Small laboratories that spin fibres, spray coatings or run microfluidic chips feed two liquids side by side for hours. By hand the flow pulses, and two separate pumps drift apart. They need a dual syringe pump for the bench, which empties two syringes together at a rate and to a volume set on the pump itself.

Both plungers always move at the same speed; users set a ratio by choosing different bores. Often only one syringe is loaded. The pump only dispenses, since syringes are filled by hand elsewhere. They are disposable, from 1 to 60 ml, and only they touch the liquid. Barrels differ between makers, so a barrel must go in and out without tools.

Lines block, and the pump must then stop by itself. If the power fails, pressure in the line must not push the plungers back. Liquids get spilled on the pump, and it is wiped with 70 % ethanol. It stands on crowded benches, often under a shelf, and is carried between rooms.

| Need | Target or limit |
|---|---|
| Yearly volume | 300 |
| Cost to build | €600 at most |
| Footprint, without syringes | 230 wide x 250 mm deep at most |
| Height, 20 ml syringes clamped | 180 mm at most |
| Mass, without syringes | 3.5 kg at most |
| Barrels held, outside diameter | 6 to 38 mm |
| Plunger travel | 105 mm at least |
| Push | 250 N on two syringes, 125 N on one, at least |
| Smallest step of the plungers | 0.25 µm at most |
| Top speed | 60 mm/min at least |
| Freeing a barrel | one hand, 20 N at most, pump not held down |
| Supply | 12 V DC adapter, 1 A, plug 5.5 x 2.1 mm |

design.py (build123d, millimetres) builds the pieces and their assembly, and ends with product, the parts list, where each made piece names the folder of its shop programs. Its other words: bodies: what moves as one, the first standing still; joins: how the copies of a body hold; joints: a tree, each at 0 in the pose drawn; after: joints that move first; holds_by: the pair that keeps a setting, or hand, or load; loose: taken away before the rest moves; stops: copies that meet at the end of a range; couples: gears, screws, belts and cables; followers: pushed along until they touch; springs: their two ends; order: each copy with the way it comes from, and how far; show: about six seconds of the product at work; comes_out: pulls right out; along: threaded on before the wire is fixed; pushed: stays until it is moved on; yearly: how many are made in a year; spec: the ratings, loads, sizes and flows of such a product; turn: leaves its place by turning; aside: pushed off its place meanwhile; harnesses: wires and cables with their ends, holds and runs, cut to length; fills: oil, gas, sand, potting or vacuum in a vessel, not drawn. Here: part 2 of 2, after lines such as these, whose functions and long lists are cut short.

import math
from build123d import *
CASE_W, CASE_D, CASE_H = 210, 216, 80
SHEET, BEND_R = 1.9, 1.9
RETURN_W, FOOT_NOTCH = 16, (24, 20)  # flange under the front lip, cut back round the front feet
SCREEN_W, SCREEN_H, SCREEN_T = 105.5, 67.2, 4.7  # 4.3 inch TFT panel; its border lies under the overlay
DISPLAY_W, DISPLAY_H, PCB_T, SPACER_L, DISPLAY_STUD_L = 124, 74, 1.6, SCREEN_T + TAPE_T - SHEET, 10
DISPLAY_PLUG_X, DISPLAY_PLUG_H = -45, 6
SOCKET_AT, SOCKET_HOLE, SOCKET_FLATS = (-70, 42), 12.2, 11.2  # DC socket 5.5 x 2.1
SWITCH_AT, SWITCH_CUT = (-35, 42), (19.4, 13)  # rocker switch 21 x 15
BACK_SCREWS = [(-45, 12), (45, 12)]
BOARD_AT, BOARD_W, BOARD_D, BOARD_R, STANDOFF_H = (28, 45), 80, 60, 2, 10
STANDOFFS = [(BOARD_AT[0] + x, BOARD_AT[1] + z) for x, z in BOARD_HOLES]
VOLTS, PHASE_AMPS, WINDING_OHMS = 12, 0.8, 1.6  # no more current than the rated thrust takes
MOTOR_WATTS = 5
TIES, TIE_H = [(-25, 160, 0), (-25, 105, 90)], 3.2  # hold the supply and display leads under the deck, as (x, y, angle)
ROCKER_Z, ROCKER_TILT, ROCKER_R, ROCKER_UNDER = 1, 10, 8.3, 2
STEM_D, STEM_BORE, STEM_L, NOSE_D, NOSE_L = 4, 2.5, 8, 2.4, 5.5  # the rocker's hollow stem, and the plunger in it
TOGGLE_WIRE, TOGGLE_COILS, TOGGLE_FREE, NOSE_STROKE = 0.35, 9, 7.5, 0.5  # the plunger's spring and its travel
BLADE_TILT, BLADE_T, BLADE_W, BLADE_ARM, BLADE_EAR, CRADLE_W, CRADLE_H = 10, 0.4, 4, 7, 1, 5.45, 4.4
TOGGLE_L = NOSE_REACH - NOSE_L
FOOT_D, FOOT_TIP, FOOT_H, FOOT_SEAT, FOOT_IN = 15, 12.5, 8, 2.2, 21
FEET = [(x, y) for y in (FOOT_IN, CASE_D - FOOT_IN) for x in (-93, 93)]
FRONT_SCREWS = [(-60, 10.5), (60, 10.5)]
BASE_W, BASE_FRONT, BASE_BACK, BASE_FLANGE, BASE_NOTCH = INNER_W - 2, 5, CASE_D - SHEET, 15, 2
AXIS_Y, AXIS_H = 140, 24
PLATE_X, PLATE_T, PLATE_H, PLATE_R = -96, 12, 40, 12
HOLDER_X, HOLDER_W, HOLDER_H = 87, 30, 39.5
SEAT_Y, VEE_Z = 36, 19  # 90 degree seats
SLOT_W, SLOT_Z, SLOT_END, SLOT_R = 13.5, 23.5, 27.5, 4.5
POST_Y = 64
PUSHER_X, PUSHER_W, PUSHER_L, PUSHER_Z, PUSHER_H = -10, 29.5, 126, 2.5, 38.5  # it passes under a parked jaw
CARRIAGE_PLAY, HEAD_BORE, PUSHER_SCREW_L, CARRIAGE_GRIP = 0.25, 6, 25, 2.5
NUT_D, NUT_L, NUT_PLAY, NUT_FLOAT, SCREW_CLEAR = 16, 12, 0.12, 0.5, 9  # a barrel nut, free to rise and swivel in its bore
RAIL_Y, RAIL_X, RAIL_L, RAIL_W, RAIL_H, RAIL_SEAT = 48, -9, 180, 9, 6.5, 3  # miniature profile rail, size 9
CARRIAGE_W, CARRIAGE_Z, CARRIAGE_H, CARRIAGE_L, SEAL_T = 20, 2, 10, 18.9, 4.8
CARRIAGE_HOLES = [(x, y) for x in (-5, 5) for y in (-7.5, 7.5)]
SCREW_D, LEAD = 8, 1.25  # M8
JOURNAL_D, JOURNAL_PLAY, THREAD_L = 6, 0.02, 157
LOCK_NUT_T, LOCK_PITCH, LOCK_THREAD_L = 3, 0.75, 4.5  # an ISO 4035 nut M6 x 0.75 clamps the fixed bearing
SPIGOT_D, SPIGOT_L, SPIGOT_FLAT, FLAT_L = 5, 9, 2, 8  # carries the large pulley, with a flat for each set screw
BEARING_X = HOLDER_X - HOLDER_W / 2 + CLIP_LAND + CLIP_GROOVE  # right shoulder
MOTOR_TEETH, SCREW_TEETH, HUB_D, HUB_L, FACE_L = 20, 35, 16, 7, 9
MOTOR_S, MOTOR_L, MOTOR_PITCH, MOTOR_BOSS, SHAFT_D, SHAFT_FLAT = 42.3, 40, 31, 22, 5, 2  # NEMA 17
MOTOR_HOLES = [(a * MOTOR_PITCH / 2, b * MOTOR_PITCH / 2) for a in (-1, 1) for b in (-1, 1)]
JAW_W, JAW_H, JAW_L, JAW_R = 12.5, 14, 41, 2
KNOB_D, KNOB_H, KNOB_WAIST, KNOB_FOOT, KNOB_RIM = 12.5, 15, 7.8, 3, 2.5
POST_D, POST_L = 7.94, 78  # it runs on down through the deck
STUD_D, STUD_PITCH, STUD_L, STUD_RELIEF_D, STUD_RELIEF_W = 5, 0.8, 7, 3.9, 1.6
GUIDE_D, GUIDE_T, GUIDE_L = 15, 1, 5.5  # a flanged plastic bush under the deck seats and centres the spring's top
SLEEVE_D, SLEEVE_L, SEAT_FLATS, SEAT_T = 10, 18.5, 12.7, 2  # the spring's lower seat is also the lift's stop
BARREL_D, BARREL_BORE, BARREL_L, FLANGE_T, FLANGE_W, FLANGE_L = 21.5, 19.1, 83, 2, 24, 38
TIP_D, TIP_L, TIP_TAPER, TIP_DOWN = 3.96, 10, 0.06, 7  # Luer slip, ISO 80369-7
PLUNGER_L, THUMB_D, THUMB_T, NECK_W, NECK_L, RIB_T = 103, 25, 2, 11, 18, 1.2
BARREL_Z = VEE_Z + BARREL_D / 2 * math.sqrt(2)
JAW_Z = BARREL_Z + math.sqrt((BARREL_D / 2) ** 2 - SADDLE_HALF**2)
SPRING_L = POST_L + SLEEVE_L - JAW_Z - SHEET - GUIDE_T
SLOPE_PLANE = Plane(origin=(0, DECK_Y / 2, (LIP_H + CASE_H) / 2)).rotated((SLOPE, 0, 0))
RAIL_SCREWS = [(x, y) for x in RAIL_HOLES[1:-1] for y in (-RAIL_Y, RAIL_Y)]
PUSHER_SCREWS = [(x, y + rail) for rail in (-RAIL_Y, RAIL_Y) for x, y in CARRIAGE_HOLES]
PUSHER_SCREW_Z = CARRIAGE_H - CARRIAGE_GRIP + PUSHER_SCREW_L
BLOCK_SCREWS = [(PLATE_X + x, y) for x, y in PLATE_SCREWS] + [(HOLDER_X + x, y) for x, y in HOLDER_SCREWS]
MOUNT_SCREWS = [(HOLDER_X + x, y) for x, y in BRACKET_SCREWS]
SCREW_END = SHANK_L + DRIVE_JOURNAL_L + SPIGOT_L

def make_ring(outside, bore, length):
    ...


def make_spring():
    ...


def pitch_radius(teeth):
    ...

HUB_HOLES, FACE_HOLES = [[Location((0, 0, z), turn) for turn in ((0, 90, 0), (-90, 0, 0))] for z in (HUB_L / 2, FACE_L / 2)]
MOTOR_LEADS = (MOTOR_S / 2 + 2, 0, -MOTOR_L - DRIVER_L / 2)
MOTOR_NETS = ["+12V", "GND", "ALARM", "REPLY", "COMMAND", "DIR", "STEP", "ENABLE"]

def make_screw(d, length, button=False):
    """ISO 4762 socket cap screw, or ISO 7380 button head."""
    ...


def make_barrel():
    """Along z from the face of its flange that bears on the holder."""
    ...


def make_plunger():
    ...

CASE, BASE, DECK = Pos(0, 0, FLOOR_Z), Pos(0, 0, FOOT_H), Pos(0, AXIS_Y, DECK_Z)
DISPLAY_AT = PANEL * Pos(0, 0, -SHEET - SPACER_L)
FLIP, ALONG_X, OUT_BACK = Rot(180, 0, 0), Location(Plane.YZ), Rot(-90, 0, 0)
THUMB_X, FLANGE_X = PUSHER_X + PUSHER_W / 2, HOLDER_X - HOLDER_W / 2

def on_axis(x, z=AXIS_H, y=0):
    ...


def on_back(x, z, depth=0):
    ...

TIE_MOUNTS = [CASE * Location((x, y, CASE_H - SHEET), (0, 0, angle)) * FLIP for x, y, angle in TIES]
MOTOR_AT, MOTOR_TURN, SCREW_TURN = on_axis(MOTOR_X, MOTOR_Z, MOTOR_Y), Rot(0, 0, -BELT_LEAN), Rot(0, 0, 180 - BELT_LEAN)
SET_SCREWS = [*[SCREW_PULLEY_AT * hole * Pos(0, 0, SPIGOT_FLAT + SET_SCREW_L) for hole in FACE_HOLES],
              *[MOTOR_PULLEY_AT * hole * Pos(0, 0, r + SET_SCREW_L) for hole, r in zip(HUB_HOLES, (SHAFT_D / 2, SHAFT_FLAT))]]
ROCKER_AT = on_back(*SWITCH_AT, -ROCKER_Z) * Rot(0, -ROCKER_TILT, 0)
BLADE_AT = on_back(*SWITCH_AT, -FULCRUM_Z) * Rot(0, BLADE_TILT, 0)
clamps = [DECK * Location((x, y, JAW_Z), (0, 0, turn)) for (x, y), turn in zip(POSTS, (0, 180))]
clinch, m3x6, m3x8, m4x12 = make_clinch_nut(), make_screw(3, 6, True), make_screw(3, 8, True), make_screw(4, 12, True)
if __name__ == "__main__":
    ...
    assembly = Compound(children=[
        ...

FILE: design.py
        *[at * Pos(0, 0, -POST_L - SLEEVE_L) * make_spring() for at in clamps],  # Spring
        *[on_axis(FLANGE_X, BARREL_Z, y) * make_barrel() for y in (-SEAT_Y, SEAT_Y)],  # Syringe barrel
        *[on_axis(THUMB_X, BARREL_Z, y) * make_plunger() for y in (-SEAT_Y, SEAT_Y)],  # Syringe plunger
        *[DECK * Pos(*at, -SHEET) * FLIP * clinch for at in RAIL_SCREWS],  # Rail nut
        *[BASE * Pos(*at, SHEET) * clinch for at in FRONT_SCREWS],  # Lip nut
        *[BASE * Pos(*at, SHEET) * clinch for at in FEET],  # Foot nut
        *[on_back(*at, 2 * SHEET) * FLIP * clinch for at in BACK_SCREWS],  # Back nut
        *[DECK * Pos(*at, RAIL_SEAT) * make_screw(3, 8) for at in RAIL_SCREWS],  # Rail screw
        *[DECK * Pos(PUSHER_X + x, y, PUSHER_SCREW_Z) * make_screw(3, PUSHER_SCREW_L) for x, y in PUSHER_SCREWS],  # Pusher screw
        *[DECK * Pos(*at, -SHEET) * FLIP * m4x12 for at in BLOCK_SCREWS],  # Block screw
        *[DECK * Pos(*at, -2 * SHEET) * FLIP * make_ring(9, 4.3, 0.8) for at in MOUNT_SCREWS],  # Washer
        *[DECK * Pos(*at, -2 * SHEET - 0.8) * FLIP * make_screw(4, 12) for at in MOUNT_SCREWS],  # Bracket screw
        *[MOTOR_AT * Pos(*at, SHEET) * m3x6 for at in MOTOR_HOLES],  # Motor screw
        *[on_back(*at, STANDOFF_H + PCB_T) * FLIP * m3x6 for at in STANDOFFS],  # Board screw
        *[BASE * Pos(*at, -FOOT_SEAT) * FLIP * m3x8 for at in FEET],  # Foot screw
        *[CASE * Pos(at) * FLIP * m3x6 for at in FRONT_SCREWS],  # Base screw
        *[on_back(*at) * m3x6 for at in BACK_SCREWS],  # Base screw
    ])


def made(folder, material, finish, **more):
    return {"folder": folder, "material": material, "finish": finish, **more}


def bought(name, material, finish, grams, **more):
    return {"bought": name, "material": material, "finish": finish, "grams": grams, **more}


def thread(male, d, pitch, start, end):
    return {"male": male, "d": d, "pitch": pitch, "from": list(start), "to": list(end)}


def copies(name, last, first=1):
    return [f"{name}-{i}" for i in range(first, last + 1)]


def point(place, *local):
    return list((place * Pos(*local)).position)


def pulley_threads(holes, bore, outside):
    return [thread(False, 3, 0.5, point(at, 0, 0, bore / 2), point(at, 0, 0, outside)) for at in holes]


def put(names, way, travel=30):
    return {"put": [names] if isinstance(names, str) else names, "from": way, "travel": travel}


def act(name, grip, at, by, curve, hold="Case-1", source="worked", **move):
    return {"act": name, **move, "from": curve[0][0], "to": curve[-1][0], "grip": grip, "at": at, "hold": hold, "by": by, "curve": curve, "source": source}


X, Y, Z, LEFT, FRONT, DOWN = [1, 0, 0], [0, 1, 0], [0, 0, 1], [-1, 0, 0], [0, -1, 0], [0, 0, -1]
OUTWARD, INWARD = list(SLOPE_PLANE.z_dir), list(-SLOPE_PLANE.z_dir)
SIDES = [("front", 1, -1), ("rear", 2, 1)]
BACK_STOP = PLATE_X + PLATE_T / 2 - (PUSHER_X - PUSHER_W / 2)
END_STOP = FLANGE_X - THUMB_X
DOSE = FLANGE_X + BARREL_L - RIB_T - THUMB_X - PLUNGER_L
BORE_AREA = math.pi * BARREL_BORE**2 / 4
FULL = 20000 / BORE_AREA
DROP, LIFT = SLOT_Z - JAW_Z, POST_L - SHEET - GUIDE_L - JAW_Z
MM_A_DEGREE = LEAD / 360 * MOTOR_TEETH / SCREW_TEETH
PUT_SET_SCREWS = [put(f"Set screw-{i}", list(Plane(at).z_dir), 10) for i, at in enumerate(SET_SCREWS, 1)]
THRUST, HAND_LIFT = 294, 20
BELT_ON = 16  # with the bracket this far back, the loop passes over the small pulley's flange
CARRIAGES, CLAMP = copies("Carriage", 2) + copies("Carriage seals", 2), ("Post", "Jaw", "Knob", "Spring seat")
KNOB_AT, BARREL_AT = point(DECK, HOLDER_X, -POST_Y, JAW_Z + JAW_H + KNOB_H / 2), point(DECK, FLANGE_X + 55, -SEAT_Y, BARREL_Z)
TAGS = {pin: point(on_back(*SOCKET_AT), 0, y, -18.5) for pin, y in (("1", 0), ("2", -4))}
TABS = {pin: point(on_back(*SWITCH_AT), x, 0, -14) for pin, x in (("1", 0), ("2", 7))}
TOGGLE = ["Switch plunger-1", "Switch blade-1"]
YELLOW, BLACK = "#f7b114 paint", "#1b2029 anodised"
RAIL = f"profile rail and carriage miniature 9, standard, {RAIL_L} long, 1.86 kN"
MOTOR = f"integrated closed-loop stepper motor NEMA 17, 40 long, 1.8 degrees, 1.7 A, {WINDING_OHMS} ohm, 0.42 N m, rear driver and encoder, set to {PHASE_AMPS} A, {VOLTS} V {MOTOR_WATTS} W"
THRUST_BEARING = "double-row angular contact ball bearing 30/6-2RS, 6 x 17 x 9, 25 degrees, static 1.4 kN"
DISPLAY = "4.3 inch resistive touch TFT module, serial, 5 V 1.25 W"
SOCKET = "panel DC power socket 5.5 x 2.1, M12 neck, 24 V 1 A"
SWITCH = f"snap-in rocker switch 21 x 15, single pole, 6 A, 3 N, with its compression spring: wire {TOGGLE_WIRE}, outside {NOSE_D}, free length {TOGGLE_FREE}, {TOGGLE_COILS} active coils, 2 N/mm"
SMALL, LARGE = "timing pulley GT2, 20 teeth, 6 mm belt, bore 5", "timing pulley GT2, 35 teeth, 6 mm belt, bore 5, no hub or flanges"
SYRINGE = "two-part syringe 20 ml, Luer slip"
LOCKED = [("Lead screw-1", "Lock nut-1"), *zip(copies("Set screw", 4), ["Screw pulley-1"] * 2 + ["Motor pulley-1"] * 2), *[(name, "Motor-1") for name in copies("Motor screw", 4)],
          *[(f"Post-{i}", f"{name}-{i}") for i in (1, 2) for name in ("Knob", "Spring seat")]]

product = {
    "name": "Dual syringe pump",
    "yearly": 300,
    "pieces": {
        "Case": made("case", "aluminium 5052-H32", YELLOW),
        "Left cheek": made("left_cheek", "aluminium 5052-H32", YELLOW),
        "Right cheek": made("right_cheek", "aluminium 5052-H32", YELLOW),
        "Base": made("base", "steel DC01", YELLOW),
        "Overlay": made("overlay", "PC", "#3a465c plastic"),
        "Screen gasket": made("screen_gasket", "PET", "black plastic"),
        "Deck gasket": made("deck_gasket", "foam", "black foam"),
        "Motor bracket": made("motor_bracket", "steel DC01", "zinc steel"),
        "End plate": made("end_plate", "aluminium 6061-T6", BLACK),
        "Holder": made("holder", "aluminium 6061-T6", BLACK),
        "Pusher": made("pusher", "aluminium 6061-T6", BLACK),
        "Jaw": made("jaw", "aluminium 6061-T6", BLACK),
        "Knob": made("knob", "aluminium 6061-T6", BLACK, threads=[thread(False, STUD_D, STUD_PITCH, (0, 0, 0), (0, 0, STUD_L))]),
        "Post": made("post", "stainless steel 303", "stainless steel", threads=[
            thread(True, STUD_D, STUD_PITCH, (0, 0, JAW_H), (0, 0, JAW_H + STUD_L)), thread(True, STUD_D, STUD_PITCH, (0, 0, -POST_L), (0, 0, -POST_L - STUD_L))]),
        "Spring seat": made("spring_seat", "brass C360", "brass", threads=[thread(False, STUD_D, STUD_PITCH, (0, 0, 0), (0, 0, -STUD_L))]),
        "Spring": made("spring", "stainless steel 304", "stainless steel"),
        "Lead screw": made("lead_screw", "stainless steel 303", "stainless steel", threads=[
            thread(True, SCREW_D, LEAD, (0, 0, 0), (0, 0, THREAD_L)),
            thread(True, JOURNAL_D, LOCK_PITCH, (0, 0, SCREW_END - SPIGOT_L), (0, 0, SCREW_END - SPIGOT_L - LOCK_THREAD_L))]),
        "Drive nut": made("drive_nut", "phosphor bronze", "bronze", threads=[thread(False, SCREW_D, LEAD, (-NUT_D / 2, 0, 0), (NUT_D / 2, 0, 0))]),
        "Board": made("board", "FR4", "green"),
        "Rail": bought(RAIL, "bearing steel", "ground steel", 69),
        "Carriage": bought(RAIL, "bearing steel", "ground steel", 14, threads=[thread(False, 3, 0.5, (*at, CARRIAGE_H), (*at, CARRIAGE_H - 3)) for at in CARRIAGE_HOLES]),
        "Carriage seals": bought(RAIL, "acetal", "#c0202c plastic", 2),
        "Free bearing inner": {"bought": "BEARING 686"},
        "Free bearing outer": {"bought": "BEARING 686"},
        "Fixed bearing inner": bought(THRUST_BEARING, "bearing steel", "ground steel", 2.5),
        "Fixed bearing outer": bought(THRUST_BEARING, "bearing steel", "ground steel", 7.5),
        "Circlip": bought("bore circlip DIN 472 17 x 1, groove 17.8 x 1.1", "spring steel", "blackened spring steel", 0.65, flexible=True),
        "Spring guide": bought("flanged plain bush 8 x 10 x 5.5, flange 15, plastic", "filled pa6 with solid lubricant", "dark grey plastic", 0.37),
        "Bush": bought("wrapped composite bush 8 x 10 x 10", "mild steel strip with sintered bronze and PTFE lining", "tin-plated steel", 2.1),
        "Post ring": {"bought": "ORING 10x1", "material": "rubber NBR"},
        "Tie mount": bought("self-adhesive cable tie mount 13 x 13, nylon", "pa66", "natural white nylon", 0.3),
        "Screw pulley": bought(LARGE, "aluminium 6061", "aluminium", 8, threads=pulley_threads(FACE_HOLES, SPIGOT_D, pitch_radius(SCREW_TEETH) - 1)),
        "Motor pulley": bought(SMALL, "aluminium 6061", "aluminium", 6, threads=pulley_threads(HUB_HOLES, SHAFT_D, HUB_D / 2)),
        "Belt": bought("timing belt round-tooth 2 mm, 6 wide, endless, 200 long, 100 teeth", "rubber", "black rubber", 1.5, flexible=True),
        "Motor": bought(MOTOR, "laminated steel", "black paint", 310, threads=[thread(False, 3, 0.5, (*at, 0), (*at, -4.5)) for at in MOTOR_HOLES]),
        "Motor shaft": bought(MOTOR, "stainless steel 303", "ground steel", 4),
        "Screen": bought(DISPLAY, "glass", "#d6d6da plastic", 60),
        "Display board": bought(DISPLAY, "FR4", "green plastic", 35),
        "DC socket": bought(SOCKET, "pa6, glass-filled", "black plastic", 2.4, threads=[thread(True, 12, 1, (0, 0, 0), (0, 0, -14))]),
        "Socket nut": bought(SOCKET, "brass, nickel-plated", "nickel", 2, threads=[thread(False, 12, 1, (0, 0, 0), (0, 0, 4.3))]),
        "Switch": bought(SWITCH, "pa66", "black plastic", 2.48),
        "Rocker": bought(SWITCH, "pa66", "black plastic", 0.9),
        "Switch spring": bought(SWITCH, "spring steel", "spring steel", 0.04),
        "Switch plunger": bought(SWITCH, "pa66", "natural white nylon", 0.03),
        "Switch blade": bought(SWITCH, "brass, silver-plated", "silver", 0.25),
        "Foot": bought("rubber foot 15 x 8, screw hole M3, 5 kg", "rubber", "black rubber", 1.6),
        "Spacer": bought("round spacer M3 x 3, bore 3.2, outside 6, nylon", "pa6", "natural white nylon", 0.07),
        "Syringe barrel": bought(SYRINGE, "PP medical", "clear", 6, prop=True),
        "Syringe plunger": bought(SYRINGE, "HDPE", "white plastic", 5),
        "Stud": {"bought": "STUD M3x10"},
        "Standoff": {"bought": "STANDOFF M3x10"},
        **{name: {"bought": "CLINCH M3"} for name in ("Rail nut", "Lip nut", "Foot nut", "Back nut")},
        "Nut M3": {"bought": "ISO4032 M3"},
        "Lock nut": {"bought": "ISO4035 M6x0.75"},
        "Washer": {"bought": "ISO7089 M4"},
        "Set screw": {"bought": "ISO4026 M3x5"},
        "Grease plug": {"bought": "ISO7380 M4x4"},
        "Rail screw": {"bought": "ISO4762 M3x8", "finish": "black steel"},
        "Pusher screw": {"bought": "ISO4762 M3x25", "finish": "black steel"},
        "Motor screw": {"bought": "ISO7380 M3x6"},
        "Block screw": {"bought": "ISO7380 M4x12"},
        "Bracket screw": {"bought": "ISO4762 M4x12"},
        "Board screw": {"bought": "ISO7380 M3x6"},
        "Base screw": {"bought": "ISO7380 M3x6"},
        "Foot screw": {"bought": "ISO7380 M3x8"},
    },
    "bodies": {  # the drive nut floats in the pusher, and the free bearing's outer ring in the end plate
        "frame": ["Case-1"],
        "rotor": ["Motor shaft-1", "Motor pulley-1", *copies("Set screw", 4, 3)],
        "spindle": ["Lead screw-1", "Free bearing inner-1", "Fixed bearing inner-1", "Lock nut-1", "Screw pulley-1", *copies("Set screw", 2)],
        "slide": ["Pusher-1", "Drive nut-1", "Grease plug-1", *CARRIAGES, *copies("Pusher screw", 8)],
        "rocker": ["Rocker-1", "Switch spring-1"],
        "switch plunger": ["Switch plunger-1"],
        "switch blade": ["Switch blade-1"],
        **{f"{side} clamp": [f"{name}-{i}" for name in CLAMP] for side, i, _ in SIDES},
        **{f"{side} barrel": [f"Syringe barrel-{i}"] for side, i, _ in SIDES},
        **{f"{side} plunger": [f"Syringe plunger-{i}"] for side, i, _ in SIDES},
    },
    "joins": [
        ["Left cheek-1", "Case-1", "weld"], ["Right cheek-1", "Case-1", "weld"],  # TIG in a jig: one unbroken seam outside, laid in short runs and dressed flush
        *[[name, "Case-1", "glue"] for name in ("Overlay-1", "Deck gasket-1", *copies("Tie mount", 2))],  # self-adhesive
        ["Screen gasket-1", "Screen-1", "glue"], ["Overlay-1", "Screen gasket-1", "glue"],  # acrylic adhesive on both faces of the tape
        ["Switch-1", "Case-1", "snap"], ["Circlip-1", "Holder-1", "snap"],
        ["Free bearing inner-1", "Lead screw-1", "glue"],  # retaining compound
        *[[male, female, "glue"] for male, female in LOCKED],  # medium thread locker
        *[[name, "Holder-1", "press"] for name in copies("Bush", 4)],  # sold oversize for an H7 bore
        *[[name, "Case-1", "press"] for name in copies("Stud", 4) + copies("Standoff", 4) + copies("Rail nut", 14)],
        *[[name, "Base-1", "press"] for name in copies("Foot nut", 4) + copies("Lip nut", 2) + copies("Back nut", 2)],
    ],
    "joints": [
        {"name": "motor", "type": "hinge", "on": "frame", "moves": "rotor", "at": point(MOTOR_AT), "axis": LEFT, "range": [BACK_STOP / MM_A_DEGREE, END_STOP / MM_A_DEGREE]},
        {"name": "screw", "type": "hinge", "on": "frame", "moves": "spindle", "at": point(DECK, BEARING_X, 0, AXIS_H), "axis": LEFT},
        {"name": "pusher", "type": "slide", "on": "frame", "moves": "slide", "at": point(DECK, PUSHER_X, 0, AXIS_H), "axis": X, "range": [BACK_STOP, END_STOP]},
        {"name": "power", "type": "hinge", "on": "frame", "moves": "rocker", "at": point(ROCKER_AT), "axis": DOWN, "range": [0, 2 * ROCKER_TILT], "holds_by": TOGGLE},
        {"name": "switch plunger", "type": "slide", "on": "rocker", "moves": "switch plunger", "at": point(ROCKER_AT, 0, 0, -STEM_L), "axis": list(Plane(ROCKER_AT).z_dir), "range": [0, NOSE_STROKE]},
        {"name": "switch blade", "type": "hinge", "on": "frame", "moves": "switch blade", "at": point(BLADE_AT), "axis": Z, "range": [0, 2 * BLADE_TILT], "holds_by": TOGGLE},
        *[{"name": f"{side} clamp", "type": "turn-slide", "on": "frame", "moves": f"{side} clamp", "at": point(DECK, HOLDER_X, y * POST_Y, SLOT_Z), "axis": Z,
           "range": {"slide": [DROP, LIFT], "turn": [-180, 180]}} for side, _, y in SIDES],  # the jaw turns all round once it is above the holder, and not in its slot
        *[{"name": f"{side} syringe", "type": "slide", "on": "frame", "moves": f"{side} barrel", "at": point(DECK, HOLDER_X, y * SEAT_Y, BARREL_Z), "axis": Z, "range": [0, 80],
           "loose": True, "after": {f"{side} clamp.slide": 10, f"{side} clamp.turn": 90 * y}} for side, _, y in SIDES],
        *[{"name": f"{side} plunger", "type": "slide", "on": f"{side} barrel", "moves": f"{side} plunger", "at": point(DECK, FLANGE_X, y * SEAT_Y, BARREL_Z), "axis": X,
           "range": [DOSE - FULL, DOSE], "after": {"motor": BACK_STOP / MM_A_DEGREE}, "comes_out": True, "holds_by": [f"Syringe plunger-{i}", f"Syringe barrel-{i}"]} for side, i, y in SIDES],
    ],
    "couples": [
        {"follows": "screw", "drive": "motor", "between": ["Screw pulley-1", "Motor pulley-1"], "belt": "Belt-1", "ratio": MOTOR_TEETH / SCREW_TEETH},
        {"follows": "pusher", "drive": "screw", "ratio": LEAD / 360, "between": ["Drive nut-1", "Lead screw-1"]},
    ],
    "followers": [
        *[{"joint": f"{side} plunger", "between": [f"Syringe plunger-{i}", "Pusher-1"], "pushed": True} for side, i, _ in SIDES],
        {"joint": "switch blade", "between": ["Switch blade-1", "Rocker-1"], "pushed": True},  # the plunger tips it ahead of the stem
        {"joint": "switch plunger", "between": TOGGLE, "toward": -1},
    ],
    "stops": [
        {"joint": "pusher", "at": BACK_STOP, "between": ["Pusher-1", "End plate-1"]},
        {"joint": "pusher", "at": END_STOP, "between": ["Pusher-1", "Holder-1"]},
        *[{"joint": "power", "at": at, "between": ["Rocker-1", "Switch-1"]} for at in (0, 2 * ROCKER_TILT)],
        *[{"joint": "switch blade", "at": at, "between": ["Switch blade-1", "Switch-1"]} for at in (0, 2 * BLADE_TILT)],
        *[{"joint": f"{side} clamp.slide", "at": DROP, "between": [f"Jaw-{i}", "Holder-1"]} for side, i, _ in SIDES],
        *[{"joint": f"{side} clamp.slide", "at": LIFT, "between": [f"Spring seat-{i}", f"Spring guide-{i}"]} for side, i, _ in SIDES],
    ],
    "springs": [
        *[{"copy": f"Spring-{i}", "from": ["frame", point(DECK, HOLDER_X, y * POST_Y, -SHEET - GUIDE_T)],
           "to": [f"{side} clamp", point(DECK, HOLDER_X, y * POST_Y, -SHEET - GUIDE_T - SPRING_L)]} for side, i, y in SIDES],
        {"copy": "Switch spring-1", "from": ["rocker", point(ROCKER_AT)], "to": ["switch plunger", point(ROCKER_AT, 0, 0, -TOGGLE_L)]},
    ],
    "order": [
        put("Case-1", Z),  # studs, nuts and standoffs are pressed into the flat blanks of case and base, before bending and coating
        put(copies("Stud", 4), OUTWARD), put(copies("Rail nut", 14), DOWN),
        put(copies("Standoff", 4), Y), put("Left cheek-1", LEFT), put("Right cheek-1", X), put(copies("Tie mount", 2), DOWN),
        put(copies("Spacer", 4), INWARD, 16),
        {"group": "display", "steps": [put(["Display board-1", "Screen-1"], Z)]},
        put("@display", INWARD, 120), put(copies("Nut M3", 4), INWARD, 8),
        put("DC socket-1", Y), put("Socket nut-1", FRONT), put(["Switch-1", "Rocker-1", "Switch spring-1", *TOGGLE], Y),
        {"put": ["Board-1"], "path": [[0, -15, 0], [0, 0, -80]]}, put(copies("Board screw", 4), FRONT),
        *[put([f"Rail-{i}", f"Carriage-{i}", f"Carriage seals-{i}"], Z) for i in (1, 2)], put("Deck gasket-1", Z),
        {"group": "holder", "steps": [put("Holder-1", Z), put(copies("Bush", 2), DOWN), put(copies("Bush", 4, 3), Z), put(copies("Post ring", 2), DOWN)]},
        put("@holder", Z), put(copies("Block screw", 6, 3), DOWN),
        {**put(copies("Rail screw", 8, 7), Z), "aside": {name: [30, 0, 0] for name in CARRIAGES}},  # left loose for now
        {"group": "pulley", "steps": [put("Screw pulley-1", X), *PUT_SET_SCREWS[:2], put("Belt-1", X)]},
        {"group": "spindle", "steps": [put("Lead screw-1", X), put(["Fixed bearing outer-1", "Fixed bearing inner-1"], X), put("Lock nut-1", X)]},
        put("@pulley", DOWN, 120), put("@spindle", LEFT), put("Circlip-1", LEFT, 180),  # then the set screws are tightened on their flats, through the belt's slot
        {"group": "pusher", "steps": [put("Pusher-1", Z), put("Drive nut-1", DOWN), put("Grease plug-1", Z)]},
        put("@pusher", LEFT, 110),  # drawn on by turning the screw
        put(["Free bearing outer-1", "Free bearing inner-1"], LEFT), put("End plate-1", LEFT), put(copies("Block screw", 2), DOWN),
        put(copies("Rail screw", 6) + copies("Rail screw", 14, 9), Z),  # all 14, set in thread sealant, are tightened now that the blocks hold the rails parallel
        put(copies("Pusher screw", 8), Z, 40),  # tightened with the nut centred by the screw
        {"group": "drive", "steps": [put("Motor bracket-1", Z), put(["Motor-1", "Motor shaft-1"], LEFT), put(copies("Motor screw", 4), X),
                                     put("Motor pulley-1", X), *PUT_SET_SCREWS[2:]]},
        {"put": ["@drive"], "path": [[0, BELT_ON, 0], [-FACE_L, 0, 0], [0, 0, -90]]},  # the pulley enters the slack loop, and is slid forward
        put(copies("Washer", 2), DOWN), put(copies("Bracket screw", 2), DOWN),  # tightened while a spring scale pulls the bracket forward with 12 N: 16 N a strand
        *[step for side, i, _ in SIDES for step in [{"group": f"{side} jaw", "steps": [put(f"{name}-{i}", Z) for name in ("Post", "Jaw", "Knob")]}, put(f"@{side} jaw", Z, 80)]],
        put(copies("Spring guide", 2), DOWN, 50), put(copies("Spring", 2), DOWN, 60), put(copies("Spring seat", 2), DOWN),
        {"group": "base", "steps": [put("Base-1", Z), put(copies("Foot nut", 4) + copies("Lip nut", 2), Z), put(copies("Back nut", 2), FRONT),
                                    put(copies("Foot", 4), DOWN), put(copies("Foot screw", 4), DOWN)]},
        {"put": ["@base"], "turn": {"at": point(BASE, 0, FOOT_IN, BASE_FLANGE), "axis": LEFT, "angle": 5}, "path": [[0, RETURN_W, -1], [0, 0, -45]]},  # hooked over the lip's flange and swung up
        put(copies("Base screw", 4, 3), Y), put(copies("Base screw", 2), DOWN), put("Screen gasket-1", OUTWARD), put("Overlay-1", OUTWARD),
        *[{"put": [f"Syringe barrel-{i}", f"Syringe plunger-{i}"], "path": [[0, 0, 20], [-110, 0, 0], [0, 0, 40]],  # by the user, under the lifted jaw
           "aside": {f"{name}-{i}": [0, 0, 25] for name in CLAMP}} for i in (1, 2)],
    ],
    "fills": [{"in": barrel, "of": "water", "litres": BORE_AREA * DOSE / 1e6} for barrel in copies("Syringe barrel", 2)],
    "harnesses": [
        {"name": "Supply", "after": "Spring seat-2",
         "ends": {"board": {"board": "Board-1", "ref": "J1"},
                  "socket": {"on": "DC socket-1", "by": "solder", "at": TAGS["1"], "out": FRONT, "pins": TAGS},
                  "switch": {"on": "Switch-1", "by": "spade 4.8", "at": TABS["1"], "out": FRONT, "pins": TABS}},
         "holds": {"tie": {"tie": "Tie mount-1", "at": point(TIE_MOUNTS[0], 0, 0, TIE_H + 2), "along": LEFT}},
         "runs": [["socket", 80, "tie"], ["switch", 65, "tie"], ["tie", 70, "board"]],
         "wires": [["+12V in", "socket.1", "switch.1", "AWG22 red", 1], ["VIN", "switch.2", "board.1", "AWG22 red", 1], ["GND", "socket.2", "board.2", "AWG22 black", 1]]},
        {"name": "Motor", "after": "Spring seat-2",
         "ends": {"board": {"board": "Board-1", "ref": "J2"},
                  "motor": {"on": "Motor-1", "by": "lead", "at": point(MOTOR_AT, *MOTOR_LEADS), "out": Y, "row": Z, "pitch": 1.5}},
         "runs": [["motor", 90, "board"]],
         "wires": [[net, f"motor.{i}", f"board.{i}", *((f"AWG24 {colour}", MOTOR_WATTS / VOLTS) if i < 3 else (f"AWG26 {colour}", 0.01))]
                   for i, (net, colour) in enumerate(zip(MOTOR_NETS, ("red", "black", "brown", "white", "yellow", "green", "blue", "orange")), 1)]},
        {"name": "Display", "after": "Spring seat-2",
         "ends": {"board": {"board": "Board-1", "ref": "J3"},
                  "display": {"on": "Display board-1", "by": "JST PH 4", "at": point(DISPLAY_AT, DISPLAY_PLUG_X, 0, -PCB_T - DISPLAY_PLUG_H), "out": INWARD, "row": X}},
         "holds": {"tie": {"tie": "Tie mount-2", "at": point(TIE_MOUNTS[1], 0, 0, TIE_H + 2), "along": Y}},
         "runs": [["display", 95, "tie", 135, "board"]],
         "wires": [["+5V", "display.1", "board.1", "AWG26 red", 0.25], ["GND", "display.4", "board.4", "AWG26 black", 0.25],  # both ends are pinned +5V, TX, RX, GND
                   ["TX>RX", "display.2", "board.3", "AWG26 yellow", 0.01], ["RX>TX", "display.3", "board.2", "AWG26 white", 0.01]]},
    ],
    "spec": {
        "size": [CASE_W, 221, 159], "grams": 3060, "volts": VOLTS, "watts": 12,
        "mates": [["Syringe barrel-1", "luer male"], ["Motor bracket-1", "NEMA 17"]],
        "wetted": copies("Syringe barrel", 2) + copies("Syringe plunger", 2), "meets": ["water", "ethanol"], "range_c": [-10, 50],
        "flows": [{"of": "water", "bar": 5, "bore": 2, "in": point(DECK, FLANGE_X + BARREL_L - 5, y * SEAT_Y, BARREL_Z),
                   "out": point(DECK, FLANGE_X + BARREL_L + TIP_L - 1, y * SEAT_Y, BARREL_Z - TIP_DOWN)} for _, _, y in SIDES],
        "work": [{"drive": "motor", "by": "motor", "out": "pusher", "travel": 130, "newtons": THRUST, "rated": 168}],  # the motor's running torque at 0.8 A
        "loads": [{"on": copy, "newtons": newtons, "way": way, "at": point(DECK, x, y, BARREL_Z)}  # both syringes, or one alone
                  for copy, way, x in [("Pusher-1", LEFT, THUMB_X), ("Holder-1", X, FLANGE_X)] for newtons, y in [(THRUST, 0), (THRUST / 2, -SEAT_Y)]],
        "acts": [
            act("plug in the adapter", "DC socket-1", point(on_back(*SOCKET_AT)), ["contact spring of the bought socket"], [[0, 0], [3, 10], [9, 8]], source="usual value",
                mate="DC plug 5.5 x 2.1"),
            act("key press", "Rocker-1", point(ROCKER_AT, 6, 0, 2.4), ["Switch spring-1", TOGGLE], [[0, 0], [0.5, 2.9], [8, 2.3], [12, -0.7], [19.5, -1.4], [20, 2.3]], joint="power"),
            act("spring clamp", "Knob-1", KNOB_AT, ["Spring-1"], [[0, 9], [HAND_LIFT, 11.8]], joint="front clamp.slide"),
            act("turn the clamp aside", "Knob-1", KNOB_AT, ["friction of the spring's ends on their seats"], [[0, 14], [-5, 11], [-90, 11]], joint="front clamp.turn"),
            act("take the syringe out", "Syringe barrel-1", BARREL_AT, [], [[0, 0.23], [80, 0.23]], joint="front syringe"),
            act("syringe plunger", "Syringe plunger-1", point(DECK, THUMB_X, -SEAT_Y, BARREL_Z), [["Syringe plunger-1", "Syringe barrel-1"]],
                [[0, 0], [0.5, 6], [2, 4], [DOSE, 4]], "Syringe barrel-1", "usual value", joint="front plunger"),
            act("luer slip", "Syringe barrel-1", point(DECK, FLANGE_X + BARREL_L + TIP_L, -SEAT_Y, BARREL_Z - TIP_DOWN), ["Luer taper"], [[0, 0], [4.5, 1], [5.5, 25]],
                "Syringe barrel-1", "usual value", mate="luer female"),
            act("lay the syringe in", "Syringe barrel-1", BARREL_AT, [], [[80, -0.23], [0, -0.23]], joint="front syringe"),
            act("turn the clamp back", "Knob-1", KNOB_AT, ["friction of the spring's ends on their seats"], [[-90, 14], [-85, 11], [0, 11]], joint="front clamp.turn"),
            act("lower the clamp", "Knob-1", KNOB_AT, ["Spring-1"], [[HAND_LIFT, -11.8], [0, -9]], joint="front clamp.slide"),
            act("touch the screen", "Screen-1", point(DISPLAY_AT, 0, 0, SCREEN_T), ["film of the bought screen"], [[0, 0], [0.1, 1]], source="usual value",
                mate="fingertip"),
            act("lift", "Case-1", point(CASE, -CASE_W / 2, AXIS_Y, CASE_H / 2), ["weight"], [[0, 0], [1, 30], [50, 30]], mate="bench"),
        ],
    },
    "show": [
        {"move": {"front clamp.slide": 15, "rear clamp.slide": 15}, "seconds": 0.8},
        {"move": {"front clamp.slide": 0, "rear clamp.slide": 0, "power": 20}, "seconds": 0.8},
        {"move": {"motor": round(40 / MM_A_DEGREE)}, "seconds": 4.4, "steady": True},
    ],
}
